**Hand-over after the visit to the music-shop chain**

The chain sells to learners who go on to play in cafés and small halls. They want one instrument for home and stage: a full-size, six-string, steel-string acoustic-electric guitar with a double cutaway. It must sound by itself and through an amplifier. They would take 6,000 a year.

What they ask for:

- Scale length 640 to 660 mm, at least 18 frets, and a left hand that reaches fret 17 on the high strings.
- Ordinary ball-end strings, 0.30 to 1.35 mm. These pull about 720 N at pitch. Design for 1,000 N, for heavier sets and careless tuning.
- At pitch, no more than 3.0 mm under the low E and 2.5 mm under the high E at fret 12. A shop must be able to reset this when the neck moves with the seasons.
- No cracked or warped body after a winter in a heated room.
- Volume and tone within reach while playing.
- A standard 9 V block battery (6LR61), changed without tools, that lasts 300 hours of playing and doesn't drain with the cable out. The cable has a 6.35 mm mono plug.
- Buttons for an ordinary strap.
- 2.3 kg at most, with battery.
- It goes into the chain's own padded bag, 1,100 x 420 x 125 mm inside.

Price: it has to sell at about 250 euros, so our works cost must stay under 120 euros.

The maker is a woodworking shop that builds flat-top guitars. Its neck timber comes in planks that finish at 50 mm at most, and it has nobody to carve or fit joints by hand.

# The design

Positions run from the tail (y = 0) to the head, and heights from the face of the top. Sizes are in mm.

## What 1,000 N of string does

The strings cross the saddle 12.9 above the top, so they twist the bridge with 1,000 N x 12.9 mm = 13 N·m. At the neck joint they run 10 above the top. About the middle of a joint 60 high, that is 1,000 N x (10 + 30) mm = 40 N·m. Both loads last for years, so creep matters as much as strength.

## Choices that set the layout

| Question | Chosen | Alternative, and why it loses |
|---|---|---|
| Top and back | 3 plywood, braced | Solid spruce sounds livelier, but splits more easily in dry rooms and costs more |
| Neck timber | Shaft and head in one, heel a separate block | One piece reaches from the top to the back, 85 thick; planks finish at 50 |
| Neck joint | Glued tapered dovetail | Bolts add hardware and work through the soundhole, for a removable neck that nobody asks for |
| Body meets neck | At fret 15 | Fret 14 leaves one fret fewer clear of the body |
| String anchor | Pins through the bridge | Strings tied to the bridge's rear edge peel its glue; a ball under the top clamps the joint |
| Pickup | Piezo strip under the saddle | A magnetic one covers part of the soundhole and hears bronze windings poorly |
| Battery | Own box near the tail, with the jack | In the preamp's panel it doesn't fit, as shown below |

## Room in the sides

The body is 85 deep. Less two plates of 3 and two linings of 12, 55 of side stays free. The battery box needs an opening of 47 and screw cleats 50 long. A 75 body would leave 45. The bag would allow more depth, but 85 is enough.

The controls belong on the bass side, which faces the player. Between lower bout and waist the outline has a straight stretch of 70, and the preamp's flat flange takes 68. A battery bay of 28.6 beside the 37 opening would need 65.6 of the free 55. Placed end to end, the two would overrun the straight. So the battery goes to the treble side near the tail, and a plug-in harness joins the two.

## A top that moves but doesn't fold

Two spruce braces, 7 x 13, cross between soundhole and bridge. Their ends sit in notches in the linings, which hand the load to the sides and locate the top for gluing. The half lap leaves each brace 6.5 deep at the crossing, so a 50 x 7 x 3 cap bridges the open one. Two tone bars and four finger braces stiffen the lower bout. A cross brace carries the end of the fingerboard.

Under the bridge lies a 3 maple plate, for the string balls to bear on. The bridge has about 4,900 mm² of glue, so 1,000 N shears it at 0.2 N/mm². The twist is the harder load, and braces and plate must take it; how far the top tilts is still to be worked out.

## Neck, frets and string height

The scale is 648, with 20 frets. The saddle is set back 2.1 at the high E and 4.9 at the low E, because fretting stretches the strings.

The fingerboard thickens from 5.3 at the nut to 6.9 at its end. That lifts the frets' plane to 8.7 at the bridge, just over its 8.5 height, while the neck joint stays square.

A two-way truss rod bows the neck in either direction; a plain steel bar couldn't correct seasonal movement. It turns from the head, under a cover. Its 9 channel leaves 7.5 of wood in a shaft 16.5 deep, and the pocket for its key socket leaves 6.5, or 6.0 at its corners. That is the thinnest wood behind the rod.

The head tilts back 12 degrees to press the strings into the nut. With the tilt, neck and head need 47 of plank. Mahogany keeps the neck lighter than maple would.

The dovetail tapers 5 degrees a side and is 1.5 clear behind its tip, so pushing it down draws the shoulders home without hand fitting.

## Battery and signal

The bay is 58 deep. Battery and clip take 51.7, which leaves 6.3 for a 10 foam pad: squeezed 37%, it stops rattles. A moulded lid with its own spring latch opens by thumb. The jack has three contacts, and a mono plug bridges two of them to close the battery's circuit.

## Pieces and how 6,000 a year are made

| Pieces | Material | Process | What it asks of the shape |
|---|---|---|---|
| Top, back | plywood | routed from sheet | flat, round inside corners |
| Sides | plywood, 2 | cut flat, hot-pressed over a form | radii of 16 or more; the tightest horn has 27 |
| Linings | plywood, 4 | eight veneers glued in a form, notched | radii of 20 or more; inside that horn 21 remains |
| Bindings | ABS | extruded strip, bent warm | one 1 x 3 section |
| Braces; bridge plate | spruce; maple | sawn and routed | grain along the length |
| Neck, heel, blocks, cleats | mahogany | routed or sawn; heel and neck block, just over 50 thick, glued up from two boards first | flat faces to hold by |
| Fingerboard, bridge | maple, dyed black | routed; fret slots sawn | slots open at both ends |
| Nut, saddle, pins, slider caps, preamp housing, battery box, lid | ABS | injection moulded | draft, cored lumps |
| Pickguard; dots, rod cover; pad | PVC; ABS; foam | die-cut | flat sheet |
| Circuit board | FR4 | etched, soldered | small parts on one side |
| Strap buttons | brass, plated | turned | one chucking |

Bought: 18:1 tuners, truss rod, fret wire, strings, piezo strip, jack, sliders, connectors, battery with clip, lock washer, cable clips, dowels, hinge pin and screws. The tuners' worms have a lead angle under 5 degrees, so they hold pitch without a lock.

## Order of assembly

1. Glue the sides to neck and tail blocks; add linings and cleats; level the rim.
2. Brace top and back, close the box, and bind the edges.
3. Fret the fingerboard. Dowel the neck to the heel, lay in the rod, and glue on the fingerboard.
4. Glue in the dovetail, mask the places where bridge and nut will be glued, and lacquer.
5. Glue on bridge, nut and pickguard. Fit tuners, pickup and saddle.
6. Fit the battery box, wired on the bench. Draw its harness and the pickup's lead out through the preamp's opening, crimp on the pickup's plug, which doesn't pass the lead's 3 hole, plug both in, and screw on preamp and strap buttons.
7. String, set the rod, sand the saddle's foot to height, and close the rod's cover.

## Check against the brief

| Target | Verdict |
|---|---|
| Scale 640 to 660, 18 frets | Met: 648 and 20 |
| Ball-end strings to 1.35 | Met: balls 4.7 corner to corner pass holes of 5.05; the posts' eyes are 1.8 |
| Sound, alone and amplified | To be tested. The preamp's small parts aren't in the model yet; its circuit must be drawn first |
| Reach to fret 17 | To be tested with players. The floor of the treble cutaway lies 17 past that fret |
| 1,000 N | To be tested, above all for creep in the glue |
| Height at fret 12 | To be tested. Drawn at 2.5 and 2.0 without string pull; estimated at 2.8 and 2.3 at pitch with 0.1 of neck relief. With 0.3 of relief it would miss, at about 3.2 and 2.7, until the saddle is sanded |
| Resetting the height | Met by rod and saddle: 0.4 less at fret 12 takes 0.8 off the saddle, which stands at least 3.0 above the bridge under the strings |
| Dry winter | To be tested |
| Controls in reach | Met: on the side that faces the player, about 150 from the soundhole's middle |
| Battery without tools, off when unplugged | Met by thumb latch and jack |
| 300 hours | To be tested. At an estimated 0.9 mA, a 500 mAh battery gives 500 / 0.9 = 556 hours |
| Mono plug, strap | Met: 6.35 jack; buttons 14 across, with a waist of 8 |
| 2.3 kg | To be weighed; estimated at 1.9 |
| Bag 1,100 x 420 x 125 | Met: 994 x 369 x 112, over strap buttons and bridge pins |
| 120 euros | Not costed. Plywood, the split neck and moulded small parts serve it; parts and labour must be added up before release |
| 6,000 a year | Not shown: time in forms, clamps and lacquer must be set against the shop's hours |

Three weak spots stay open. String height is close enough to its limit that every guitar needs its saddle sanded at set-up; the saddle must be drawn at least 0.4 lower. ABS bridge pins will take a slight permanent set where they lean on the plate; they need a stiffer material. And a glued neck can't be taken off easily if the joint creeps; should the load test show that, it must be bolted.

design.py (build123d, millimetres) builds the pieces and their assembly, and ends with product, the parts list, where each made piece names the folder of its shop programs. Its other words: bodies: what moves as one, the first standing still; joins: how the copies of a body hold; joints: a tree, each at 0 in the pose drawn; after: joints that move first; holds_by: the pair that keeps a setting, or hand, or load; lifted: off the floor for this move; stops: copies that meet at the end of a range; couples: gears, screws, belts and cables; cables: drawn only; order: each copy with the way it comes from, and how far; show: about six seconds of the product at work; stands: false if it is held, hung or bolted down; limbs: a latch, tab or flap that bends as part of its piece; yearly: how many are made in a year; spec: the ratings, loads, sizes and flows of such a product. Part 1 of 2:

FILE: design.py
"""Steel-string acoustic-electric guitar with a double cutaway.

The guitar's own axes: x toward the treble side, y from the tail to the head, z out of the top.
"""
from functools import cache
from math import atan, degrees, pi, radians, sqrt, tan

from build123d import *


# Strings, bass first
SCALE, NUT_Y = 648, 824
GAUGES = (1.35, 1.07, 0.81, 0.61, 0.41, 0.3)
NUT_PITCH, PIN_PITCH = 7, 10.4
NUT_GAP = 0.3  # of the strings above the plane of the frets
ACTION_BASS, ACTION_TREBLE = 2.5, 2  # at fret 12

# Fingerboard
BOARD_L, NUT_W, BOARD_END_W = 463, 42, 53
BOARD_T, BOARD_R = 5.3, 400  # at the nut
NECK_SET = 0.2  # degrees by which the board thickens toward the body, so that the frets' plane just clears the bridge
FRET_Y = [NUT_Y - SCALE * (1 - 2 ** (-n / 12)) for n in range(21)]  # 0 is the nut
FRET_W, FRET_H, FRET_BEVEL, TANG_H = 2, 1.1, 30, 1.5
SLOT_W, SLOT_DEEP = 0.6, 2  # the standard 0.023 in fret slot, sawn right across; its floor follows the radius
TANG_W = SLOT_W + 0.04
DOT_Y = [(FRET_Y[n - 1] + FRET_Y[n]) / 2 for n in (3, 5, 7, 9, 12, 15, 17)]
DOT_D, DOT_T, DOT_POCKET = 7, 1.5, 7.3
NUT_T, NUT_RISE = 5, 1.4  # the nut's top above the frets
NUT_FALL = 6  # degrees of its slots toward the head, so that the strings sound from its front edge
NUT_PLAY = 0.1  # the slots' round floors are so much wider than their strings
JOINT_Y = FRET_Y[15]
JOINT_X = (NUT_W + (BOARD_END_W - NUT_W) * (NUT_Y - JOINT_Y) / BOARD_L) / 2

# Body. An outline is a list of corners (x, y, radius), from the tail to the neck.
LOWER_BOUT = [(0, 0, 0), (62, 0, 250), (152, 40, 112), (207, 162, 145), (100, 304, 37)]
BASS_HORN = [(137, 384, 160), (135, 478, 29), (56, 428, 32), (JOINT_X, JOINT_Y, 0)]
TREBLE_HORN = [(126, 364, 87), (137, 419, 27), (JOINT_X, 392, 36), (JOINT_X, JOINT_Y, 0)]
BASS, TREBLE = -1, 1
DEPTH = 85
PLATE_T, SIDE_T = 3, 2  # top and back are flat, not domed
BINDING_T = 1  # top and back lie on the sides, and are routed for the binding before they are glued on
INSIDE_H = DEPTH - 2 * PLATE_T  # sides, linings and blocks end flush, and are levelled together
HOLE_Y, HOLE_D = 318.5, 85
LINING_T, LINING_H = 4, 12
LINING_SHORT = {BASS: 25, TREBLE: 55}  # of the side's end at the neck
TAIL_W, TAIL_T = 56, 20
BLOCK_X, BLOCK_Y = 41, 396  # the neck block's half width and inner face
DOVETAIL_L, DOVETAIL_H, DOVETAIL_FLANK = 15, 60, 14
DOVETAIL_WIDE, DOVETAIL_R, DOVETAIL_TAPER = 17, 11, 5  # of its tip: half width at the top, round end, degrees a side
DOVETAIL_GAP = 1.5  # behind its tip and under its end, so that the cheeks draw the shoulders home
FLANK = tan(radians(DOVETAIL_FLANK))
GLUE = 0.05

# Bracing
BRACE_W, BRACE_H, BRACE_END, SCALLOP = 7, 13, 3, 55
TUCK_H, TUCK_GAP, MITRE = 5, 0.5, 60  # ends that are let into the linings: height, gap to the side, steepest mitre
X_Y, X_ANGLE, CROSS_Y = 240, 45, 378
X_CAP_L, X_CAP_T = 50, 3  # bridges the open half lap
TONE_BARS, TONE_L, TONE_ANGLE = [(0, 96), (25, 60)], 190, 20
FINGERS_AT, FINGER_L = (60, 120), 84  # along the lower arms of the X
STRIP_AT, STRIP_L, STRIP_W, STRIP_T = (54, 342), 60, 10, 3
BACK_BRACE_Y = {f"{name} back brace": 93 + 87 * k for k, name in enumerate(("Lower", "Long", "Short", "Upper"))}
BRIDGE_PLATE, BRIDGE_PLATE_T = [(49.5, 185), (78, 156.5), (78, 140), (45, 126)], 3

# Neck: a round shaft about an axis above its face, which sweeps down into the heel
AXIS_Z, SHAFT_R, HEEL_R, ELBOW_R = 6, 22.5, 26.5, 25
ELBOW_Y, ELBOW_Z = JOINT_Y + HEEL_R + ELBOW_R, AXIS_Z - HEEL_R - ELBOW_R
SEAT_Z = -26  # the shaft lies in a rebate of the heel, which is a block of its own
DOWEL_D, DOWEL_L, DOWEL_HOLE = 6, 25, 13.5
DOWELS = [Pos(x, JOINT_Y + 13, SEAT_Z) for x in (-11, 11)]
FLARE_Y, FLARE_R, VOLUTE_AT, VOLUTE_R = 815, 30, 20, 30
HEAD_ANGLE, HEAD_T = 12, 14
HEAD_HALF = [(NUT_W / 2, 0, 0), (NUT_W / 2, 6.5, 9), (34, 23, 22), (35.5, 52, 124), (22, 123, 14), (37, 141, 6), (27, 154, 25)]
HEAD_CROWN = (0, 161, 65)
HEAD_EDGE_R, RUNOUT_AT, RUNOUT_R = 3, 3.2, 0.5  # the rounded edge runs out just above the nut
HEAD = Pos(0, NUT_Y + NUT_T) * Rot(-HEAD_ANGLE, 0, 0)  # the head's face
ROD_L, ROD_W, ROD_H, ROD_D, BARREL_L, BARREL_D = 360, 6, 9, 5, 14, 7  # two-way truss rod, hexagon key 4
KEYWAY_L, SWING_L, SWING_W = 29, 14, 11  # room under the cover for the key, and for a sixth of a turn of it
CHANNELS = [(NUT_Y + (KEYWAY_L - ROD_L - 2) / 2, ROD_L + KEYWAY_L + 2, ROD_W + 0.1, ROD_H),  # middle, length, width, depth
            (NUT_Y - BARREL_L / 2, BARREL_L + 2, BARREL_D + 1, ROD_H + 1), (NUT_Y + KEYWAY_L - SWING_L / 2, SWING_L, SWING_W, ROD_H)]
COVER_HALF, COVER_TIP, COVER_T = [(13, 0, 0.5), (12.5, 23, 38)], (0, 36.5, 1.5), 1.5
COVER = COVER_HALF + [COVER_TIP] + [(-x, y, r) for x, y, r in COVER_HALF[::-1]]
COVER_SCREWS = [(-9.3, 4.5), (9.3, 4.5), (0, 30.5)]

# Tuners: sealed machines for 10 mm holes
POSTS = [(22.5, 44.5), (17.5, 76.5), (12.5, 108.5)]
TUNER_HOLE, POST_D, POST_H, EYE_H = 10, 6, 25, 20.5
TEETH, MODULE, WHEEL_T, WORM_L = 18, 0.5, 2.4, 7  # the worm's lead angle is under 5 degrees, so it locks itself
WORM_Y, GEAR_H, LUG = 7.5, 10.5, (-8.5, -6.5)  # behind the head
WHEEL_R = TEETH * MODULE / 2
WORM_R = WORM_Y - WHEEL_R
KEY_FROM, KEY_L, KEY_W, KEY_T = 16, 14, 21, 6
KEY_TURNS = (0, 20, 20, 10, 10, 55)

# Bridge
BRIDGE_Y, BRIDGE_W, BRIDGE_H, WING_L, WING_H = 179, 146, 8.5, 26.5, 3.5
BELLY = [(54, 150, 80), (0, 132, 108)]
COVE_X, COVE_R = 39, 30  # where the wings begin
SLOPE_Y, SLOPE_R = 155, 45  # the belly falls away behind the pins
SADDLE_L, SADDLE_T, SADDLE_SLOT, SADDLE_SLANT, SETBACK = 70, 3, 3.05, 3, 3.5
SADDLE = Pos(0, NUT_Y - SCALE - SETBACK) * Rot(0, 0, SADDLE_SLANT)
SADDLE_FLOOR, PICKUP_T, LEAD_X, LEAD_HOLE = 2.5, 1.5, -33, 3
BREAK, RAMP_W = 33, 2.5  # each string climbs to the saddle at so many degrees, in a ramp from its pin's hole
PIN_Y, PIN_HEAD, PIN_HEAD_Z = 161, 7.5, BRIDGE_H + 4.4  # the thickest string passes under the head
PIN_D, PIN_L, PIN_TAPER, PIN_GRIP = 5.5, 21, 3, 0.09  # the usual 3 degree pin; its hole passes a ball end of 4 x 3
PIN_HOLE = 5.7  # in top and plate, 0.3 clear of the pin all round in place of reaming the glued stack
GROOVE_W, GROOVE_FLOOR = 2.6, 0.1  # passes the low E's twisted end, 2.1 thick
PIN_X = [(k - 2.5) * PIN_PITCH for k in range(6)]
NUT_X = [(k - 2.5) * NUT_PITCH for k in range(6)]
BALL_D, BALL_W, BALL_Y = 3.8, 2.8, 4  # the pin pushes the ball so far aside
PICKGUARD = [(48, 354, 1), (76, 299, 58), (32, 269, 1), (30, 220, 36), (102, 211, 36), (120, 323, 95)]
PICKGUARD_T = 0.5

# Preamp, on the bass side, and battery box, on the treble side
FLANGE_L, FLANGE_W, FLANGE_R, FLANGE_H = 68, {BASS: 46, TREBLE: 54}, 5, 3
OPENING_L, OPENING_W, OPENING_R = 50, {BASS: 37, TREBLE: 47}, 3
FLANGE_SCREWS = [(x, y) for x in (-30, 30) for y in (-17, 17)]
CLEAT_W, CLEAT_L, CLEAT_T = 9, 50, 10
WALL, DRAFT = 1.5, 1
RECESS_L, RECESS_W, PANEL_T = 44, 30, 2
SLIDER_Y, SLIDER_TRAVEL = (-10, 0, 10), 15  # volume, bass and treble
SLIDER_L, SLIDER_W, SLIDER_H, LEVER = 30, 9, 6.5, (4, 1.2, 6)
CAP_L, CAP_W, CAP_GRIP, CAP_CRUSH = 7, 5, 3, 0.1  # each rib is crushed so far by the lever
SLIDER_PINS = [(-14, -1.75), (-14, 1.75), (14, -1.75), (14, 1.75)]
PCB_L, PCB_W, PCB_T, PCB_SCREW_X = 45, 32, 1.6, 19
PCB_Z, PCB_R, PCB_HOLE, PCB_SCREW_HOLE = -WALL - SLIDER_H, 1, 1.2, 2.4
CONNECTORS = {"Pickup": (-18.5, 9, 90, 2), "Harness": (18.5, 9, -90, 3)}  # x, y, heading, pins
PH_PITCH, PH_HOLE, PH_W, PH_H, PH_OFFSET, PH_FLOOR, PH_MATED = 2, 0.75, 4.5, 6, 0.55, 1.5, 8  # JST PH, top entry
BOX_ALONG = 0.6  # of the treble side's first arc
BAY_X, BAY_L, BAY_W, BAY_DEEP, JACK_X = -12, 19.6, 28.6, 58, 13  # for a 6LR61 battery and a 6.35 mm jack
LID_L, LID_W, LID_T = 31, 24, 2
HINGE_Y, HINGE_Z, KNUCKLE_R, KNUCKLE_W, LUG_T, LID_SWING = -18.5, 2.7, 2.5, 14, 2.8, 195
HINGE_D, HINGE_L, LUG_HOLE, KNUCKLE_HOLE, LID_PLAY = 2, 20, 2.05, 2.2, 0.2  # the lugs' holes are moulded
KNURL_D, KNURL_L, KNURL_TEETH = 2.15, 2.5, 12  # on the pin's trailing end; it bites into one lug
LATCH_W, LATCH_T, LATCH_DEEP, LATCH_R, TAB_H = 12, 1.5, 14.5, 1.8, 5  # a U spring on the lid, whose free leg ends in a thumb tab
LEDGE_Y, BARB, BARB_FALL, LATCH_PRESS = 22, 0.8, 0.25, 6  # its barb hooks under the flange, and falls away just enough to swing clear; degrees that the leg is pressed
LATCH_Y = LEDGE_Y - LID_PLAY - LATCH_T / 2
BATTERY, CLIP_H = (17.5, 26.5, 46.2), 5.5
PAD, PAD_T = [(7, 11, 2), (-7, 11, 2), (-7, -11, 2), (7, -11, 2)], 10  # open-cell PU, 10 kPa at 25%: holds the shortest battery against the lid too
JACK_NECK, JACK_HOLE, JACK_DEEP, JACK_TAGS = 9.5, 9.7, 25, [(-5, 6), (5, 6), (0, -6)]  # tip, ring, sleeve; 3/8 in neck
JACK_L, JACK_W, JACK_SEAT, WASHER_T = 16, 19, 1.4, 0.6
HOLDERS = [(30, 205, 20), (-25, 235, 90)]  # cable clips on the back, in a hand's reach of the soundhole: x, y, heading
SLACK_AT, SLACK_R = (-75, 200), 28  # a turn of spare lead, so that the preamp is plugged in outside the body
HOLDER_W, HOLDER_T, HOLDER_GAP = 16, 1.2, 3
BUTTON_D, BUTTON_WAIST, BUTTON_H = 14, 8, 10  # strap buttons
HEEL_BUTTON_Y = JOINT_Y + 13
SCREW_HOLE, SCREW_HEAD, SIDE_HOLE, BUTTON_HOLE, BUTTON_SINK = 2.2, 4, 2, 3.2, 6
PILOT_2, PILOT_TUNER, PILOT_3 = 1.4, 1.6, 2.1  # pilot holes, across
COVER_PILOT, TUNER_PILOT, HEEL_PILOT = 8, 9, 17  # and deep

ON, UNDER = (Align.CENTER, Align.CENTER, Align.MIN), (Align.CENTER, Align.CENTER, Align.MAX)


def rounded(corners, close=False):
    """A line through corners (x, y, radius)."""
    with BuildLine() as line:
        FilletPolyline([c[:2] for c in corners], radius=[c[2] for c in (corners if close else corners[1:-1])], close=close)
    return line.wire()


def closed(line, *through):
    """The face within an open line, shut by straight lines."""
    with BuildSketch() as sketch:
        with BuildLine():
            add(line)
            Polyline(line @ 1, *through, line @ 0)
        make_face()
    return sketch.face()


def mirrored(corners):
    return [(-x, *rest) for x, *rest in reversed(corners)]


@cache
def rim(hand, inset=0):
    """One half of the body's outline from the tail to the neck, moved inward by inset."""
    corners = LOWER_BOUT + (TREBLE_HORN if hand == TREBLE else BASS_HORN)
    points = [Vector(hand * x, y) for x, y, _ in corners]
    inward = [Vector(0, 0, hand).cross(b - a).normalized() for a, b in zip(points, points[1:])]
    moved = []
    for point, (*_, r), a, b in zip(points, corners, inward[:1] + inward, inward + inward[-1:]):
        point += (a + b) * (inset / (1 + a.dot(b)))
        moved.append((point.X, point.Y, r - inset if a.cross(b).Z * hand > 0 else r + inset))
    return rounded(moved)


def lining_path(hand):
    path = rim(hand, SIDE_T + LINING_T / 2)
    return path.trim((TAIL_W / 2 + 1) / path.length, 1 - LINING_SHORT[hand] / path.length)


def strip(path, thick):
    """The plan of a strip that is bent along path."""
    a, b = (path.offset_2d(thick / 2, side=side, closed=False) for side in (Side.LEFT, Side.RIGHT))
    ends = [[min((w @ 0, w @ 1), key=lambda p: (p - path @ k).length) for w in (a, b)] for k in (0, 1)]
    return Face(Wire([*a.edges(), *b.edges(), *(Edge.make_line(*end) for end in ends)]))


@cache
def inside(inset=SIDE_T):
    """The plan of the body within its sides, or so far within its outline."""
    bass, treble = rim(BASS, inset), rim(TREBLE, inset)
    with BuildSketch() as plan:
        with BuildLine():
            add([bass, treble])
            Polyline(bass @ 1, bass @ 1 + bass % 1 * ((JOINT_Y - (bass @ 1).Y) / (bass % 1).Y), treble @ 1)
        make_face()
    face = plan.face()
    return face if face.normal_at().Z > 0 else -face


def on_side(hand, edge, along):
    """A place half way down a side, on that edge of its outline: z points outward, x toward the tail."""
    path = rim(hand)
    lengths = [e.length for e in path.order_edges()]
    u = (sum(lengths[:edge]) + along * lengths[edge]) / path.length
    return Location(Plane(path @ u - Vector(0, 0, DEPTH / 2), -(path % u), (path % u).cross(Vector(0, 0, hand))))


PREAMP, BOX = on_side(BASS, 6, 0.5), on_side(TREBLE, 1, BOX_ALONG)
TAIL_R = LOWER_BOUT[1][2]
TAIL = Pos(0, 0, -DEPTH / 2) * Rot(90, 0, 0)
HEEL = Pos(0, HEEL_BUTTON_Y, -DEPTH) * Rot(180, 0, 0)


def round_tail(x):
    """The place on the curved side that lies x from the middle of the battery box."""
    return Pos(0, 0, -TAIL_R) * Rot(0, degrees(x / TAIL_R), 0) * Pos(0, 0, TAIL_R)


def flange_screws(hand):
    """The places on the side's face where a flange is screwed on, from the middle of the flange."""
    return [(round_tail(x) if hand == TREBLE else Pos(x, 0)) * Pos(0, y) for x, y in FLANGE_SCREWS]


def half_width(y):
    return (NUT_W + (BOARD_END_W - NUT_W) * (NUT_Y - y) / BOARD_L) / 2


def board_top(y):
    return BOARD_T + (NUT_Y - y) * tan(radians(NECK_SET))


def fret_top(x, y=NUT_Y):
    return board_top(y) + FRET_H - x * x / (2 * BOARD_R)


def saddle_top(x):
    action = (ACTION_BASS + ACTION_TREBLE) / 2 + (ACTION_TREBLE - ACTION_BASS) * x / (5 * PIN_PITCH)
    return fret_top(x, NUT_Y - SCALE) + 2 * action - NUT_GAP


def ramp(x, y):
    """The place on the string's way up to the saddle that lies y ahead of its pin's axis; its own y points along the string."""
    run = SADDLE.position.Y + x * tan(radians(SADDLE_SLANT)) - PIN_Y - y
    return Pos(x, PIN_Y + y, saddle_top(x) - run * tan(radians(BREAK))) * Rot(BREAK, 0, 0)


# The braces that are let into the linings: x runs along a brace, y away from its glue face.
HANGING, STANDING = Pos(0, 0, -PLATE_T) * Rot(-90, 0, 0), Pos(0, 0, PLATE_T - DEPTH) * Rot(90, 0, 0)
X_ARMS = [Pos(0, X_Y) * Rot(0, 0, 90 + hand * X_ANGLE) for hand in (BASS, TREBLE)]
TUCKED = {"Top": {"Upper X-brace": X_ARMS[0] * HANGING, "Lower X-brace": X_ARMS[1] * HANGING, "Cross brace": Pos(0, CROSS_Y) * HANGING},
          "Back": {name: Pos(0, y) * STANDING for name, y in BACK_BRACE_Y.items()}}
BRACES = TUCKED["Top"] | TUCKED["Back"]
LAPS = {"Upper X-brace": BRACE_H, "Lower X-brace": 0}  # the edge that its half lap is cut from
LININGS = {"Bass lining": (BASS, "Top"), "Treble lining": (TREBLE, "Top"), "Bass back lining": (BASS, "Back"), "Treble back lining": (TREBLE, "Back")}


@cache
def reach(name, sense, inset):
    """How far out each flank of a brace meets the body's outline, moved inward by inset."""
    flanks = [[(BRACES[name] * Pos(sense * x, 0, z)).position for x in (0, 300)] for z in (-BRACE_W / 2, BRACE_W / 2)]
    flanks = [Edge.make_line((a.X, a.Y), (b.X, b.Y)) for a, b in flanks]
    return [min((Vector(v) - flank @ 0).length for v in inside(inset).outer_wire().intersect(flank)) for flank in flanks]


def brace_end(name, sense):
    """The length out to that end of a brace, and its mitre, which follows the side."""
    a, b = reach(name, sense, SIDE_T + TUCK_GAP)
    mitre = max(-MITRE, min(round(degrees(atan((b - a) / BRACE_W))), MITRE))
    slant = BRACE_W / 2 * tan(radians(mitre))
    return round(min(a + slant, b - slant), 1), mitre


# Body

def make_top():
    with BuildPart() as top:
        with BuildSketch():
            add(inside(BINDING_T))
            with Locations((0, HOLE_Y)):
                Circle(HOLE_D / 2, mode=Mode.SUBTRACT)
            with Locations((0, JOINT_Y)):  # lets the dovetail through
                RectangleRounded(2 * DOVETAIL_WIDE + 3, 2 * DOVETAIL_L + 3, 3.5, mode=Mode.SUBTRACT)
        extrude(amount=-PLATE_T)
        with Locations([(x, PIN_Y) for x in PIN_X]):
            Hole(PIN_HOLE / 2)
        with Locations(SADDLE * Pos(LEAD_X, 0)):
            Hole(LEAD_HOLE / 2)
    return top.part


def make_back():
    with BuildPart() as back:
        extrude(inside(BINDING_T), -PLATE_T)
    return back.part


def make_side(hand):
    """Thin plies, steamed and pressed in a heated form."""
    place = BOX if hand == TREBLE else PREAMP
    with BuildPart() as side:
        with BuildSketch(Plane.XY.offset(-PLATE_T)):
            add(strip(rim(hand, SIDE_T / 2), SIDE_T))
        extrude(amount=-INSIDE_H, dir=(0, 0, 1))
        with BuildSketch(Plane(place)):
            RectangleRounded(OPENING_L, OPENING_W[hand], OPENING_R)
        extrude(amount=3 * SIDE_T, both=True, mode=Mode.SUBTRACT)
        with Locations([place * screw for screw in flange_screws(hand)]):
            Hole(SIDE_HOLE / 2, 2 * SIDE_T)
        with Locations(TAIL):  # half of the hole for the strap button's screw
            Hole(BUTTON_HOLE / 2, 2 * SIDE_T)
    return side.part


def make_binding(hand):
    with BuildPart() as binding:
        extrude(strip(rim(hand, BINDING_T / 2), BINDING_T), PLATE_T, dir=(0, 0, -1))
    return binding.part


def lining_z(plate):
    return -PLATE_T - LINING_H / 2 if plate == "Top" else PLATE_T + LINING_H / 2 - DEPTH


def notch(name, hand):
    """The plan of the notch for that end of a brace, on the brace's glue face."""
    sense = hand if (BRACES[name] * Pos(1, 0)).position.X > 0 else -hand
    near, far = min(reach(name, sense, SIDE_T + LINING_T)), max(reach(name, sense, SIDE_T))
    with BuildSketch(BRACES[name] * Pos(sense * (near + far) / 2, 0) * Rot(-90, 0, 0)) as plan:
        RectangleRounded(far - near + BRACE_W, BRACE_W + 2 * GLUE, 2.1)
    return plan.sketch.face()


def make_lining(hand, plate):
    """A solid lining: eight 0.5 veneers, steamed and glued up in a form. Its notches take the braces' ends, and so locate the plate."""
    with BuildPart() as lining:
        extrude(Pos(0, 0, lining_z(plate)) * strip(lining_path(hand), LINING_T), LINING_H / 2, both=True)
        for name in TUCKED[plate]:
            extrude(notch(name, hand), TUCK_H, mode=Mode.SUBTRACT)
    return lining.part


def dovetail(grown=0, top=0, gap=0):
    """The outline of the tapered dovetail's tip, as (x, z): down one cheek and up the other."""
    half = [(DOVETAIL_WIDE + grown + z * tan(radians(DOVETAIL_TAPER)), z, DOVETAIL_R + grown) for z in (top, -DOVETAIL_H - grown - gap)]
    return rounded(half + mirrored(half))


def tenon(gap=0):
    """The dovetail, which narrows from its tip to the heel; with gap, its socket."""
    with BuildPart() as part:
        for deep in (DOVETAIL_L + gap, 0):
            with BuildSketch(Plane.XZ.offset(deep - JOINT_Y)):
                add(closed(dovetail((deep - DOVETAIL_L) * FLANK, 0, gap)))
        loft(ruled=True)
    return part.part


def make_neck_block():
    with BuildPart() as block:
        with BuildSketch(Plane.XY.offset(-PLATE_T)):
            add(inside())
            with Locations((0, BLOCK_Y)):
                Rectangle(2 * BLOCK_X, JOINT_Y, align=(Align.CENTER, Align.MIN), mode=Mode.INTERSECT)
        extrude(amount=-INSIDE_H)
        add(tenon(DOVETAIL_GAP), mode=Mode.SUBTRACT)
    return block.part


def make_tail_block():
    with BuildPart() as block:
        with BuildSketch(Plane.XY.offset(-PLATE_T)):
            add(inside())
            Rectangle(TAIL_W, 2 * TAIL_T, mode=Mode.INTERSECT)
        extrude(amount=-INSIDE_H)
        with Locations(TAIL):
            Hole(PILOT_3 / 2, 2 * TAIL_T)
    return block.part

def make_cleat():
    with BuildPart() as cleat:
        Box(CLEAT_W, CLEAT_L, CLEAT_T, align=UNDER)
        with Locations([(0, y) for _, y in FLANGE_SCREWS[:2]]):
            Hole(PILOT_2 / 2)
    return cleat.part


def brace_outline(length):
    """A free brace from the side, its glue face on the x axis, its ends scalloped."""
    half, run = length / 2, min(SCALLOP, length / 3)
    with BuildSketch() as sketch:
        with BuildLine():
            Polyline((0, 0), (half, 0), (half, BRACE_END))
            TangentArc((half, BRACE_END), (half - run, BRACE_H), tangent=(-1, 0))
            Line((half - run, BRACE_H), (0, BRACE_H))
            mirror(about=Plane.YZ)
        make_face()
    return sketch.face()


def make_brace(length):
    with BuildPart() as brace:
        extrude(brace_outline(length), BRACE_W / 2, both=True)
    return brace.part


def scallop(name, sense):
    """The free edge of a brace toward that end: it falls to a flat tongue, which goes into the lining."""
    tongue = round(min(reach(name, sense, SIDE_T + LINING_T))) - 2
    with BuildLine() as line:
        Line((sense * (brace_end(name, sense)[0] + BRACE_W), TUCK_H), (sense * tongue, TUCK_H))
        TangentArc((sense * tongue, TUCK_H), (sense * (tongue - SCALLOP), BRACE_H), tangent=(-sense, 0))
    return line.wire()


def make_tucked_brace(name):
    ends = [(sense, *brace_end(name, sense)) for sense in (-1, 1)]
    with BuildPart() as brace:
        with BuildSketch(Plane.XZ):
            Polygon(*[(sense * (length + z * tan(radians(mitre))), z) for sense, length, mitre in ends for z in (-sense * BRACE_W / 2, sense * BRACE_W / 2)], align=None)
        extrude(amount=BRACE_H, dir=(0, 1, 0))
        for sense in (-1, 1):
            edge = scallop(name, sense)
            extrude(closed(edge, *[((edge @ k).X, 2 * BRACE_H) for k in (1, 0)]), BRACE_W, both=True, mode=Mode.SUBTRACT)
        if name in LAPS:
            with Locations((0, LAPS[name])):
                Box(BRACE_W + 2 * GLUE, BRACE_H, BRACE_W, mode=Mode.SUBTRACT)
    return brace.part


def make_brace_cap():
    with BuildPart() as cap:
        Box(X_CAP_L, X_CAP_T, BRACE_W)
    return cap.part


def make_soundhole_brace():
    with BuildPart() as brace:
        Box(STRIP_W, STRIP_L, STRIP_T, align=UNDER)
    return brace.part


def make_bridge_plate():
    with BuildPart() as plate:
        with BuildSketch():
            Polygon(*mirrored(BRIDGE_PLATE)[::-1], *BRIDGE_PLATE[::-1], align=None)
        extrude(amount=-BRIDGE_PLATE_T)
        with Locations([(x, PIN_Y) for x in PIN_X]):
            Hole(PIN_HOLE / 2)
        with Locations(SADDLE * Pos(LEAD_X, 0)):
            Hole(LEAD_HOLE / 2)
    return plate.part


def make_pickguard():
    with BuildPart() as guard:
        extrude(Face(rounded(PICKGUARD, close=True)), PICKGUARD_T, dir=(0, 0, 1))
    return guard.part


# Bridge

def bridge_outline():
    x, wing = BRIDGE_W / 2, BRIDGE_Y - WING_L
    half = [(x, BRIDGE_Y, 0), (x, wing, 0), BELLY[0]]
    return Face(rounded(half + [BELLY[1]] + mirrored(half), close=True))


def wing_profile():
    """The top of the treble wing, as (x, z)."""
    run = sqrt(COVE_R**2 - (COVE_R - BRIDGE_H + WING_H) ** 2)
    with BuildLine() as line:
        RadiusArc((COVE_X, BRIDGE_H), (COVE_X + run, WING_H), -COVE_R)
        Line((COVE_X + run, WING_H), (BRIDGE_W / 2 + 1, WING_H))
    return line.wire()


def belly_profile():
    """The top of the belly, as (y, z)."""
    with BuildLine() as line:
        JernArc((SLOPE_Y, BRIDGE_H), (-1, 0), SLOPE_R, 24)
    return line.wire()


def above(profile):
    """What lies over a profile of the bridge."""
    return closed(profile, *[((profile @ k).X, 2 * BRIDGE_H) for k in (1, 0)])


def pin_radius(z):
    return PIN_D / 2 - (BRIDGE_H - z) * tan(radians(PIN_TAPER / 2))


def make_bridge():
    with BuildPart() as bridge:
        extrude(bridge_outline(), BRIDGE_H, dir=(0, 0, 1))
        with BuildSketch(Plane.XZ):
            add(above(wing_profile()))
            mirror(about=Plane.YZ)
        extrude(amount=2 * BRIDGE_Y, both=True, mode=Mode.SUBTRACT)
        with BuildSketch(Plane.YZ):
            add(above(belly_profile()))
        extrude(amount=BRIDGE_W, both=True, mode=Mode.SUBTRACT)
        with BuildSketch(Plane(SADDLE).offset(SADDLE_FLOOR)):
            SlotCenterToCenter(SADDLE_L, SADDLE_SLOT)
        extrude(amount=BRIDGE_H, mode=Mode.SUBTRACT)
        with Locations(SADDLE * Pos(LEAD_X, 0)):
            Hole(LEAD_HOLE / 2)
        with Locations([(x, PIN_Y) for x in PIN_X]):
            Cone(pin_radius(0), pin_radius(BRIDGE_H), BRIDGE_H, align=ON, mode=Mode.SUBTRACT)
        for x in PIN_X:
            with BuildSketch(Plane(ramp(x, PIN_D / 4) * Rot(90, 0, 0))):
                with Locations((0, BRIDGE_H)):
                    SlotOverall(2 * BRIDGE_H, RAMP_W, rotation=90)
            extrude(amount=-BRIDGE_H, mode=Mode.SUBTRACT)
    return bridge.part


def make_saddle():
    x, foot = SADDLE_L / 2, SADDLE_FLOOR + PICKUP_T
    with BuildPart() as saddle:
        with BuildSketch(Plane.XZ):
            with BuildLine():
                crown = ThreePointArc([(k * x, saddle_top(k * x)) for k in (-1, 0, 1)])
                Polyline(crown @ 0, (-x, foot), (x, foot), crown @ 1)
            make_face()
        extrude(amount=SADDLE_T / 2, both=True)
        fillet(saddle.edges().filter_by(GeomType.CIRCLE), 1.3)
    return saddle.part


def make_bridge_pin():
    """z = 0 is the guitar's top; the groove faces the saddle."""
    tip, head, grip = BRIDGE_H - PIN_L, PIN_HEAD_Z, PIN_GRIP / 2
    with BuildPart() as pin:
        with Locations((0, 0, tip)):
            Cone(pin_radius(tip) + grip, pin_radius(head) + grip, head - tip, align=ON)
        with BuildSketch(Plane((0, GROOVE_FLOOR + PIN_D / 2, tip))):
            RectangleRounded(GROOVE_W, PIN_D, 1)
        extrude(amount=head - tip, taper=0.6, mode=Mode.SUBTRACT)
        with Locations((0, 0, head)):
            Sphere(PIN_HEAD / 2)
        with Locations((0, 0, head - 2)):
            Cone(0.9, 1.1, 6, align=ON, mode=Mode.SUBTRACT)
    return pin.part


def make_pickup():
    with BuildPart() as pickup:
        Box(SADDLE_L, SADDLE_T - 0.1, PICKUP_T, align=ON)
    return pickup.part


def make_ball_end():
    with BuildPart() as ball:
        Cylinder(BALL_D / 2, BALL_W, rotation=(0, 90, 0))
        Cylinder(0.8, BALL_W, rotation=(0, 90, 0), mode=Mode.SUBTRACT)
    return ball.part


# Neck

def head_outline():
    return rounded(HEAD_HALF + [HEAD_CROWN] + mirrored(HEAD_HALF))


def head_back():
    """The back of the head from the volute to past its tip, as (y, z)."""
    start, tip = ((HEAD * Pos(0, t, -HEAD_T)).position for t in (VOLUTE_AT, HEAD_CROWN[1]))
    with BuildLine() as line:
        flat = Line((tip.Y, tip.Z), (start.Y, start.Z))
        JernArc(flat @ 1, flat % 1, VOLUTE_R, 55)
    return line.wire()


def tuner_places():
    """From the low E to the high E: z = 0 is the head's back, x points to the button."""
    row = [(BASS, post) for post in POSTS] + [(TREBLE, post) for post in POSTS[::-1]]
    return [(hand, HEAD * Pos(hand * x, y, -HEAD_T) * Rot(0, 0, 90 - 90 * hand)) for hand, (x, y) in row]


def tuner_screws():
    return [place * Pos(LUG[0], hand * LUG[1]) * Rot(180, 0, 0) for hand, place in tuner_places()]


def neck_plan():
    half = [(JOINT_X, JOINT_Y), (NUT_W / 2, NUT_Y), (NUT_W / 2, NUT_Y + NUT_T)]
    return half + mirrored(half)


def runout():
    """The end of the head's rounded edge."""
    r = RUNOUT_R + HEAD_EDGE_R
    with BuildPart() as end:
        with BuildSketch(Plane.YZ):
            Rectangle(r, HEAD_EDGE_R, align=Align.MIN)
            with Locations((r, 0)):
                Circle(HEAD_EDGE_R + 0.01, mode=Mode.SUBTRACT)
        revolve(axis=Axis.Z)
    return end.part


def neck_blank():
    """The neck's plan and the head's outline, before the back is carved."""
    with BuildPart() as blank:
        with BuildSketch(Plane(HEAD)):
            add(closed(head_outline()))
        extrude(amount=-2 * HEAD_T)
        fillet(blank.faces().sort_by(Axis(Plane(HEAD).origin, Plane(HEAD).z_dir))[-1].edges().sort_by(Axis.Y)[1:], HEAD_EDGE_R)
        with Locations(HEAD * Pos(0, RUNOUT_AT / 2)):
            Box(NUT_W, RUNOUT_AT, HEAD_EDGE_R, align=UNDER)
        with Locations([HEAD * Pos(hand * (NUT_W / 2 + RUNOUT_R), RUNOUT_AT, -HEAD_EDGE_R) for hand in (BASS, TREBLE)]):
            add(runout(), mode=Mode.SUBTRACT)
        with BuildSketch():
            Polygon(*neck_plan(), align=None)
        extrude(amount=SEAT_Z)
        with BuildSketch(Plane.YZ):
            add(closed(head_back(), *[((head_back() @ k).X, -2 * DEPTH) for k in (1, 0)]))
        extrude(amount=NUT_W, both=True, mode=Mode.SUBTRACT)
    return blank.part


def elbow():
    """The sweep from the shaft into the heel."""
    with BuildPart() as sweep:
        with BuildSketch(Plane.XZ.offset(-ELBOW_Y)):
            with Locations((0, AXIS_Z)):
                Circle(HEEL_R)
                Rectangle(2 * HEEL_R, HEEL_R, align=(Align.CENTER, Align.MIN))
        revolve(axis=Axis((0, ELBOW_Y, ELBOW_Z), (1, 0, 0)), revolution_arc=90)
    return sweep.part


def make_heel():
    """Carved apart from the shaft, and faired into it by sanding once it is glued"""
    with BuildPart() as heel:
        add(elbow())
        with Locations((0, JOINT_Y, ELBOW_Z)):
            Cylinder(HEEL_R, DEPTH, align=UNDER)
        with BuildSketch(Plane.XY.offset(SEAT_Z)):
            Polygon(*neck_plan(), align=None)
        extrude(amount=-DEPTH - SEAT_Z, mode=Mode.INTERSECT)
        add(tenon())
        with Locations(DOWELS):
            Hole(DOWEL_D / 2, DOWEL_HOLE)
        with Locations(HEEL):
            Hole(PILOT_3 / 2, HEEL_PILOT)
    return heel.part


def make_dowel():
    with BuildPart() as dowel:
        Cylinder(DOWEL_D / 2, DOWEL_L)
        chamfer(dowel.edges().filter_by(GeomType.CIRCLE), 1)
    return dowel.part


def make_neck():
    with BuildPart() as neck:
        with BuildSketch(Plane.XY.offset(AXIS_Z)):  # the shaft, flaring into the head
            with BuildLine():
                flare = JernArc((SHAFT_R, FLARE_Y), (0, 1), FLARE_R, -85)
                Polyline(flare @ 1, (DEPTH, (flare @ 1).Y), (DEPTH, 1000), (0, 1000), (0, ELBOW_Y), (HEEL_R, ELBOW_Y), flare @ 0)
            make_face()
        revolve(axis=Axis((0, 0, AXIS_Z), (0, 1, 0)))
        add(elbow())
        add(neck_blank(), mode=Mode.INTERSECT)
        for y, length, width, deep in CHANNELS:
            with BuildSketch(Plane((0, y, 0))):
                RectangleRounded(width, length, 2.1)
            extrude(amount=-deep, mode=Mode.SUBTRACT)
        with Locations([place for _, place in tuner_places()]):
            Hole(TUNER_HOLE / 2, HEAD_T + 1)
        for places, d, deep in (([HEAD * Pos(p) for p in COVER_SCREWS], PILOT_2, COVER_PILOT), (tuner_screws(), PILOT_TUNER, TUNER_PILOT), (DOWELS, DOWEL_D, DOWEL_HOLE)):
            with Locations(places):
                Hole(d / 2, deep)
    return neck.part


def fingerboard_plan():
    half = [(BOARD_END_W / 2, NUT_Y - BOARD_L), (NUT_W / 2, NUT_Y)]
    return half + mirrored(half)


def make_fingerboard():
    with BuildPart() as board:
        with BuildSketch():
            Polygon(*fingerboard_plan(), align=None)
        extrude(amount=2 * BOARD_T)
        with Locations(Pos(0, NUT_Y, BOARD_T) * Rot(-NECK_SET, 0, 0) * Pos(0, 0, -BOARD_R)):
            Cylinder(BOARD_R, 2 * NUT_Y, rotation=(90, 0, 0), mode=Mode.INTERSECT)
        with BuildSketch(*[Plane.XZ.offset(-y).shift_origin((0, y, board_top(y) - BOARD_R)) for y in FRET_Y[1:]]):
            Circle(BOARD_R + 1)
            Circle(BOARD_R - SLOT_DEEP, mode=Mode.SUBTRACT)
        extrude(amount=SLOT_W / 2, both=True, mode=Mode.SUBTRACT)
        with Locations([(0, y, board_top(y)) for y in DOT_Y]):
            Hole(DOT_POCKET / 2, DOT_T)
    return board.part


def make_fret(n):
    """Radiused fret wire, trimmed to the board's width at fret n and bevelled; z = 0 is the board's crown."""
    x = half_width(FRET_Y[n])
    edge, lean = -x * x / (2 * BOARD_R), 3 * tan(radians(FRET_BEVEL))
    with BuildPart() as fret:
        with BuildSketch(Plane.YZ):
            with BuildLine():
                crown = ThreePointArc((-FRET_W / 2, 0), (0, FRET_H), (FRET_W / 2, 0))
                Line(crown @ 0, crown @ 1)
            make_face()
            Rectangle(TANG_W, TANG_H, align=(Align.CENTER, Align.MAX))
        revolve(axis=Axis((0, 0, -BOARD_R), (0, 1, 0)))
        with BuildSketch(Plane.XZ):
            half = [(x, edge - 3), (x, edge), (x - lean, edge + 3)]
            Polygon(*half, *mirrored(half), align=None)
        extrude(amount=FRET_W, both=True, mode=Mode.INTERSECT)
    return fret.part


def make_dot():
    with BuildPart() as dot:
        Cylinder(DOT_D / 2, DOT_T, align=UNDER)
    return dot.part


def make_nut():
    top = fret_top(0) + NUT_RISE
    with BuildPart() as nut:
        with BuildSketch():
            Rectangle(NUT_W, NUT_T)
        extrude(amount=top + 1, taper=0.6)
        with Locations((0, 0, top - BOARD_R)):
            Cylinder(BOARD_R, 2 * NUT_T, rotation=(90, 0, 0), mode=Mode.INTERSECT)
        fillet(nut.edges().filter_by(lambda e: e.length > NUT_W / 2 and e.center().Z > 1).sort_by(Axis.Y)[-1], 2.5)
        for x, d in zip(NUT_X, GAUGES):  # each string lies on the round floor of a flared slot
            r = (d + NUT_PLAY) / 2
            with BuildSketch(Plane(Pos(x, -NUT_T / 2, fret_top(x) + NUT_GAP - r) * Rot(90 - NUT_FALL, 0, 0))) as slot:
                with Locations((0, 3)):
                    RegularPolygon(3, 3, rotation=-90)
                fillet(slot.vertices().sort_by(Axis.Y)[0], r)
            extrude(amount=2 * NUT_T, both=True, mode=Mode.SUBTRACT)
        with BuildSketch():  # cored from below
            SlotOverall(NUT_W - 4, 1.8)
        extrude(amount=4.5, taper=2, mode=Mode.SUBTRACT)
    return nut.part


def make_rod_cover():
    with BuildPart() as cover:
        extrude(Face(rounded(COVER, close=True)), COVER_T, dir=(0, 0, 1))
        with Locations([(x, y, COVER_T) for x, y in COVER_SCREWS]):
            CounterSinkHole(SCREW_HOLE / 2, SCREW_HEAD / 2, counter_sink_angle=90)
    return cover.part


def make_truss_bar():
    """The truss rod lies along x from its key socket, on z = 0."""
    start, block = BARREL_L + 0.3, 10
    with BuildPart() as bar:
        with Locations(((start + ROD_L) / 2, 0, ROD_H)):
            Box(ROD_L - start, ROD_W, ROD_H - ROD_W, align=UNDER)
        with Locations((start + block / 2, 0), (ROD_L - block / 2, 0)):  # threaded right and left
            Box(block, ROD_W, ROD_H, align=ON)
        with Locations((ROD_L / 2, 0, ROD_W / 2)):
            Cylinder(ROD_D / 2 + 0.03, ROD_L - 1.8, rotation=(0, 90, 0), mode=Mode.SUBTRACT)
    return bar.part


def make_truss_screw():
    with BuildPart() as screw:
        for d, length in ((ROD_D, ROD_L - 1), (BARREL_D, BARREL_L)):
            with BuildSketch(Plane.YZ):
                Circle(d / 2)
            extrude(amount=length)
        with BuildSketch(Plane.YZ):
            RegularPolygon(2, 6, major_radius=False)
        extrude(amount=8, mode=Mode.SUBTRACT)
    return screw.part


def make_tuner_housing(hand):
    worm = Location((0, hand * WORM_Y, -GEAR_H / 2), (0, 90, 0))
    lug = (LUG[0], hand * LUG[1])
    with BuildPart() as housing:
        with BuildSketch():
            with Locations((0, hand * WORM_Y / 2)):
                RectangleRounded(16, WORM_Y + 13, 5)
        extrude(amount=-GEAR_H)
        fillet(housing.faces().sort_by(Axis.Z)[0].edges(), 2.5)
        with Locations(worm):
            Cylinder(3.6, KEY_FROM - 3, align=ON)
            Cylinder(2.05, KEY_FROM, align=ON, mode=Mode.SUBTRACT)
            Cylinder(WORM_R + MODULE + 0.1, WORM_L + 0.2, mode=Mode.SUBTRACT)
        with Locations((0, 0, -GEAR_H / 2)):
            Cylinder(WHEEL_R + MODULE + 0.1, WHEEL_T + 0.2, mode=Mode.SUBTRACT)
        with BuildSketch():
            SlotCenterPoint(Vector(lug) / 2, lug, 6)
            with Locations(lug):
                Circle(1.2, mode=Mode.SUBTRACT)
        extrude(amount=-2.5)
        Cylinder(TUNER_HOLE / 2 - 0.1, 6, align=ON)  # threaded collar
        Cylinder(4, 6, align=ON, mode=Mode.SUBTRACT)
        Cylinder(POST_D / 2 + 0.05, GEAR_H, mode=Mode.SUBTRACT)
    return housing.part


def make_tuner_bushing():
    with BuildPart() as bushing:
        Cylinder(4, HEAD_T - 1.5, align=UNDER)
        Cone(7, 6.4, 1, align=ON)  # washer
        with BuildSketch(Plane.XY.offset(1)):
            RegularPolygon(5, 6, major_radius=False)
        extrude(amount=2.2)
        chamfer(bushing.faces().sort_by(Axis.Z)[-1].edges(), 0.4)
        Hole(POST_D / 2 + 0.05)
    return bushing.part


def make_tuner_post():
    r = POST_D / 2
    with BuildPart() as post:
        with BuildSketch(Plane.XZ):
            with BuildLine():
                waist = ThreePointArc((r, EYE_H - 3), (r - 0.7, EYE_H), (r, EYE_H + 3))
                Polyline(waist @ 0, (r, -GEAR_H / 2), (0, -GEAR_H / 2), (0, POST_H), (r - 0.6, POST_H), (r, POST_H - 0.6), waist @ 1)
            make_face()
        revolve(axis=Axis.Z)
        with Locations((0, 0, EYE_H)):
            Cylinder(0.9, 2 * POST_D, rotation=(90, 0, 0), mode=Mode.SUBTRACT)
        with BuildSketch(Plane.XY.offset(-GEAR_H / 2)):  # the worm wheel
            Circle(WHEEL_R - 1.25 * MODULE)
            with PolarLocations(WHEEL_R, TEETH, start_angle=90):
                Polygon((-0.8, -0.42), (0, -0.39), (MODULE, -0.17), (MODULE, 0.17), (0, 0.39), (-0.8, 0.42), align=None)
        extrude(amount=WHEEL_T / 2, both=True)
    return post.part


def worm():
    lead = pi * MODULE
    with BuildPart() as groove:
        with BuildSketch(Plane.XZ):
            with Locations((WORM_R, 0)):
                Polygon((-0.63, -0.28), (0.6, -0.72), (0.6, 0.72), (-0.63, 0.28), align=None)
        sweep(path=Edge.make_helix(lead, lead, WORM_R), is_frenet=True)
    with BuildPart() as part:
        Cylinder(WORM_R + MODULE, WORM_L, rotation=(0, 0, 45))
        for k in range(-4, 4):
            add(Pos(0, 0, k * lead) * groove.part, mode=Mode.SUBTRACT)
    return Rot(-90, 0, 0) * Rot(0, 90, 0) * part.part


@cache
def make_tuner_button():
    """The button on its worm's shaft, along x."""
    end = KEY_FROM + KEY_L
    with BuildPart() as button:
        with BuildSketch():
            with BuildLine():
                inner = ThreePointArc((KEY_FROM + 2, -KEY_W / 2), (KEY_FROM, 0), (KEY_FROM + 2, KEY_W / 2))
                outer = ThreePointArc((end - 4, 1 - KEY_W / 2), (end, 0), (end - 4, KEY_W / 2 - 1))
                Line(inner @ 0, outer @ 0)
                Line(inner @ 1, outer @ 1)
            make_face()
        extrude(amount=KEY_T / 2, both=True)
        chamfer(button.edges().filter_by(Axis.Z, reverse=True), 1.6)
        with BuildSketch(Plane.YZ.offset(0.5)):
            Circle(2)
        extrude(amount=end - 0.2)
        with Locations((KEY_FROM - 0.4, 0)):
            Cylinder(2.9, 5, rotation=(0, 90, 0))  # collar
        add(worm())
    return button.part

# Preamp, battery box and fittings: z = 0 is the side's outer face

def make_preamp_housing():
    with BuildPart() as housing:
        with BuildSketch():
            RectangleRounded(FLANGE_L, FLANGE_W[BASS], FLANGE_R)
        extrude(amount=FLANGE_H, taper=2)
        fillet(housing.faces().sort_by(Axis.Z)[-1].edges(), 1.5)
        with BuildSketch():  # the skirt round the board
            RectangleRounded(OPENING_L - 0.6, OPENING_W[BASS] - 0.6, OPENING_R)
        extrude(amount=PCB_Z, taper=DRAFT)
        with BuildSketch(Plane.XY.offset(PCB_Z)):
            RectangleRounded(PCB_L + 1.4, PCB_W + 1.4, OPENING_R - WALL)
        extrude(amount=SLIDER_H, taper=DRAFT, mode=Mode.SUBTRACT)
        with BuildSketch(Plane.XY.offset(PANEL_T - WALL)):  # the sunk panel
            RectangleRounded(RECESS_L, RECESS_W, 2)
        extrude(amount=FLANGE_H, taper=-25, mode=Mode.SUBTRACT)
        with Locations((-PCB_SCREW_X, 0, PCB_Z), (PCB_SCREW_X, 0, PCB_Z)):
            Cone(2.2, 2.35, SLIDER_H, align=ON)
            Cone(0.9, 0.83, SLIDER_H - 0.5, align=ON, mode=Mode.SUBTRACT)
        with BuildSketch():
            with Locations([(0, y) for y in SLIDER_Y]):
                Rectangle(SLIDER_TRAVEL + LEVER[0] + 2, LEVER[1] + 1)
        extrude(amount=PANEL_T, both=True, mode=Mode.SUBTRACT)
        with BuildSketch(Plane.XY.offset(PANEL_T - WALL)):  # ticks between the sliders
            with GridLocations(SLIDER_TRAVEL / 4, SLIDER_Y[2], 5, 2):
                Rectangle(0.6, 3)
        extrude(amount=-0.3, mode=Mode.SUBTRACT)
        with Locations([(x, y, FLANGE_H) for x, y in FLANGE_SCREWS]):
            CounterSinkHole(SCREW_HOLE / 2, SCREW_HEAD / 2, counter_sink_angle=90)
    return housing.part


def connector(name):
    """Its place on the board's inner face, and its pins there."""
    x, y, heading, pins = CONNECTORS[name]
    place = Pos(x, y, PCB_T) * Rot(0, 0, heading)
    return place, [place * pin for pin in GridLocations(PH_PITCH, 0, pins, 1).local_locations]


def make_circuit_board():
    """z = 0 is the sliders' side; the small parts are on the other."""
    with BuildPart() as board:
        with BuildSketch():
            RectangleRounded(PCB_L, PCB_W, PCB_R)
            with Locations((-PCB_SCREW_X, 0), (PCB_SCREW_X, 0)):
                Circle(PCB_SCREW_HOLE / 2, mode=Mode.SUBTRACT)
            with Locations([(x, y + row) for x, y in SLIDER_PINS for row in SLIDER_Y]):
                Circle(PCB_HOLE / 2, mode=Mode.SUBTRACT)
        extrude(amount=PCB_T)
        with Locations([pin for name in CONNECTORS for pin in connector(name)[1]]):
            Hole(PH_HOLE / 2)
    return board.part


def make_header(name):
    pins = CONNECTORS[name][3]
    with BuildPart() as header:
        with Locations((0, -PH_OFFSET)):
            Box(pins * PH_PITCH + 1.9, PH_W, PH_H, align=ON)
        with Locations((0, -PH_OFFSET, PH_FLOOR)):
            Box(pins * PH_PITCH + 0.9, PH_W - 1, PH_H, align=ON, mode=Mode.SUBTRACT)
        with Locations((0, 0, 1)), GridLocations(PH_PITCH, 0, pins, 1):
            Cylinder(0.3, 8.8)
    return header.part


def make_plug(name):
    pins = CONNECTORS[name][3]
    with BuildPart() as plug:
        with Locations((0, -PH_OFFSET, PH_FLOOR)):
            Box(pins * PH_PITCH + 0.92, PH_W - 0.98, PH_MATED - PH_FLOOR, align=ON)
        with Locations((0, -PH_OFFSET, PH_MATED)):
            Box(pins * PH_PITCH + 1.8, PH_W, 1, align=UNDER)
        with GridLocations(PH_PITCH, 0, pins, 1):
            Hole(0.3, PH_H)
    return plug.part


def make_slider_body():
    """z = 0 is its cover, behind the panel."""
    with BuildPart() as body:
        Box(SLIDER_L, SLIDER_W, SLIDER_H, align=UNDER)
        with Locations((0, 0, -2.3)):
            Box(SLIDER_TRAVEL + 8.1, SLIDER_W - 2, 2.6, mode=Mode.SUBTRACT)
        Box(SLIDER_TRAVEL + LEVER[0] + 1, LEVER[1] + 0.4, 4, mode=Mode.SUBTRACT)
        with Locations([(x, y, -SLIDER_H) for x, y in SLIDER_PINS]):
            Box(0.9, 0.5, 3, align=UNDER)
    return body.part


def make_slider_lever():
    with BuildPart() as lever:
        with Locations((0, 0, -3.5)):
            Box(8, SLIDER_W - 2.2, 2.4, align=ON)
            Box(LEVER[0], LEVER[1], LEVER[2] + 3.5, align=ON)
    return lever.part


def make_slider_cap():
    """z = 0 is the lever's end."""
    with BuildPart() as cap:
        with BuildSketch(Plane.XY.offset(-CAP_GRIP)):
            RectangleRounded(CAP_L, CAP_W, 1)
        extrude(amount=CAP_GRIP + WALL, taper=4)
        fillet(cap.faces().sort_by(Axis.Z)[-1].edges(), 0.5)
        with BuildSketch():
            Rectangle(LEVER[0] + 0.2, LEVER[1] + 0.4)
            with GridLocations(LEVER[0] / 2, LEVER[1] + 2 * (0.4 - CAP_CRUSH), 2, 2):
                Circle(0.4, mode=Mode.SUBTRACT)
        extrude(amount=-CAP_GRIP, mode=Mode.SUBTRACT)
    return cap.part


def bay(wall=0):
    """The battery's room; with wall, its outside."""
    with BuildPart() as room:
        with BuildSketch(Plane((BAY_X, 0, FLANGE_H))):
            RectangleRounded(BAY_L + 2 * wall, BAY_W + 2 * wall, 0.8 + wall)
        extrude(amount=-BAY_DEEP - wall, taper=DRAFT)
    return room.part


HINGE = Pos(BAY_X, HINGE_Y, FLANGE_H + HINGE_Z) * Rot(0, -90, 0)


def make_battery_box():
    with BuildPart() as box:
        with BuildSketch():
            RectangleRounded(FLANGE_L, FLANGE_W[TREBLE], FLANGE_R)
        extrude(amount=FLANGE_H, both=True, taper=2)
        fillet(box.faces().sort_by(Axis.Z)[-1].edges(), 1)
        with Locations((0, 0, -TAIL_R)):  # the flange lies on the curved side
            Cylinder(TAIL_R, FLANGE_L, rotation=(90, 0, 0), mode=Mode.SUBTRACT)
        add(bay(WALL))
        add(bay(), mode=Mode.SUBTRACT)
        for far, deep, taper in ((LEDGE_Y, FLANGE_H, -8), (OPENING_W[TREBLE] / 2, -BAY_DEEP, -DRAFT)):  # the latch's mouth, and under its ledge a slot, where the leads leave
            with BuildSketch(Plane((BAY_X, far, 0))):
                Rectangle(LATCH_W + 1, far - BAY_W / 2 + 2, align=(Align.CENTER, Align.MAX))
            extrude(amount=deep, taper=taper, mode=Mode.SUBTRACT)
        for sense in (-1, 1):  # the hinge's lugs
            with BuildSketch(Plane(HINGE).offset(sense * ((KNUCKLE_W + LUG_T) / 2 + LID_PLAY))):
                Circle(KNUCKLE_R)
                Rectangle(HINGE_Z, 2 * KNUCKLE_R, align=(Align.MAX, Align.CENTER))
            extrude(amount=LUG_T / 2, both=True)
        with Locations(HINGE):
            Hole(LUG_HOLE / 2)
        with Locations((JACK_X, 0)):
            Cone(7.5, 7.6, JACK_SEAT, align=UNDER)  # a flat seat for the jack
            Hole(JACK_HOLE / 2)
        with BuildSketch(Plane((JACK_X - JACK_L / 2 - 0.2 - WALL / 2, 0, 0))):  # a rib keeps the jack from turning
            Rectangle(WALL, JACK_W)
        extrude(amount=-4, taper=DRAFT)
        for screw in flange_screws(TREBLE):
            head = screw * Pos(0, 0, FLANGE_H + 1.3)
            with Locations(head * Pos(0, 0, -2)):
                Cone(0, 3, 3, align=ON, mode=Mode.SUBTRACT)
            with Locations(Pos((screw * Pos(0, 0, 1.5)).position)):
                Cone(1.3, 1.2, 8, mode=Mode.SUBTRACT)
    return box.part


def make_battery_lid():
    """x runs from the hinge to the latch, y = 0 lies on the flange, z is along the hinge."""
    root, hook = (LID_L - LATCH_T) / 2, -FLANGE_H - LID_PLAY
    spring = [(root, LID_T / 2, 0), (root, -LATCH_DEEP, LATCH_R), (root + 3.2, -LATCH_DEEP, LATCH_R), (LATCH_Y, hook - 0.7, 3), (LATCH_Y, TAB_H, 0)]
    with BuildPart() as lid:
        with BuildSketch():
            Rectangle(LID_L, LID_T, align=(Align.CENTER, Align.MIN))
        extrude(amount=LID_W / 2, both=True, taper=0.6)
        with BuildSketch():
            with Locations((HINGE_Y, HINGE_Z)):
                Circle(KNUCKLE_R)
            with Locations((HINGE_Y, HINGE_Z - KNUCKLE_R)):
                Rectangle(KNUCKLE_R + 1, LID_T - LID_PLAY, align=Align.MIN)
        extrude(amount=KNUCKLE_W / 2, both=True, taper=DRAFT)
        with BuildSketch():
            add(strip(rounded(spring), LATCH_T))
            Polygon((LATCH_Y - 1, hook - 5), (LEDGE_Y + BARB, hook - 0.8), (LEDGE_Y + BARB, hook - BARB_FALL), (LEDGE_Y, hook), (LATCH_Y, hook), align=None)
            with Locations((LATCH_Y, TAB_H)):  # a lip to lift it by
                Rectangle(LATCH_T + 0.4, 1.2, align=(Align.MIN, Align.MAX))
        extrude(amount=LATCH_W / 2, both=True, taper=0.6)
        with Locations((HINGE_Y, HINGE_Z)):
            Hole(KNUCKLE_HOLE / 2)
    return lid.part


def make_hinge_pin():
    with BuildPart() as pin:
        Cylinder(HINGE_D / 2, HINGE_L, align=ON)
        chamfer(pin.edges().filter_by(GeomType.CIRCLE), 0.2)
        with BuildSketch(Plane.XY.offset(HINGE_L - LUG_T)):  # the straight knurl
            with PolarLocations(KNURL_D / 2 - 0.2, KNURL_TEETH):
                RegularPolygon(0.2, 4)
        extrude(amount=KNURL_L)
    return pin.part


def make_battery_pad():
    with BuildPart() as pad:
        extrude(Face(rounded(PAD, close=True)), PAD_T, dir=(0, 0, 1))
    return pad.part


def make_battery():
    with BuildPart() as battery:
        Box(*BATTERY, align=ON)
        fillet(battery.edges().filter_by(Axis.Z), 2.2)
        with GridLocations(0, 12.7, 1, 2):
            Cylinder(2.9, 2.3, align=UNDER)
    return battery.part


def make_battery_clip():
    with BuildPart() as clip:
        with BuildSketch():
            RectangleRounded(13, 26, 4)
        extrude(amount=-CLIP_H)
        with GridLocations(0, 12.7, 1, 2):
            Hole(2.9, 2.3)
    return clip.part


def make_jack():
    """z = 0 is its shoulder."""
    with BuildPart() as jack:
        Box(JACK_L, JACK_W, JACK_DEEP, align=UNDER)
        chamfer(jack.edges().filter_by(Axis.Z), 1)
        Cylinder(JACK_NECK / 2, 8, align=ON)
        Hole(3.225, 23)
        with Locations([(x, y, -JACK_DEEP) for x, y in JACK_TAGS]):
            Box(2, 0.5, 6, align=UNDER)
    return jack.part


def make_lock_washer():
    with BuildPart() as washer:
        Cylinder(7, WASHER_T, align=ON)
        Hole(JACK_HOLE / 2)
    return washer.part


def make_cable_clip():
    """The leads run along y, and are pushed in from the side."""
    with BuildPart() as clip:
        Box(HOLDER_W, HOLDER_W, HOLDER_T, align=ON)
        with BuildSketch(Plane.XZ):
            with BuildLine():
                top = 1.5 * HOLDER_T + HOLDER_GAP
                FilletPolyline((-4.5, HOLDER_T / 2), (-4.5, top), (4, top), (5.5, top - 2), radius=1)
            trace(line_width=HOLDER_T)
        extrude(amount=HOLDER_W / 4, both=True)
    return clip.part


def make_jack_nut():
    with BuildPart() as nut:
        with BuildSketch():
            RegularPolygon(12.7 / 2, 6, major_radius=False)
            Circle(JACK_NECK / 2, mode=Mode.SUBTRACT)
        extrude(amount=2)
    return nut.part
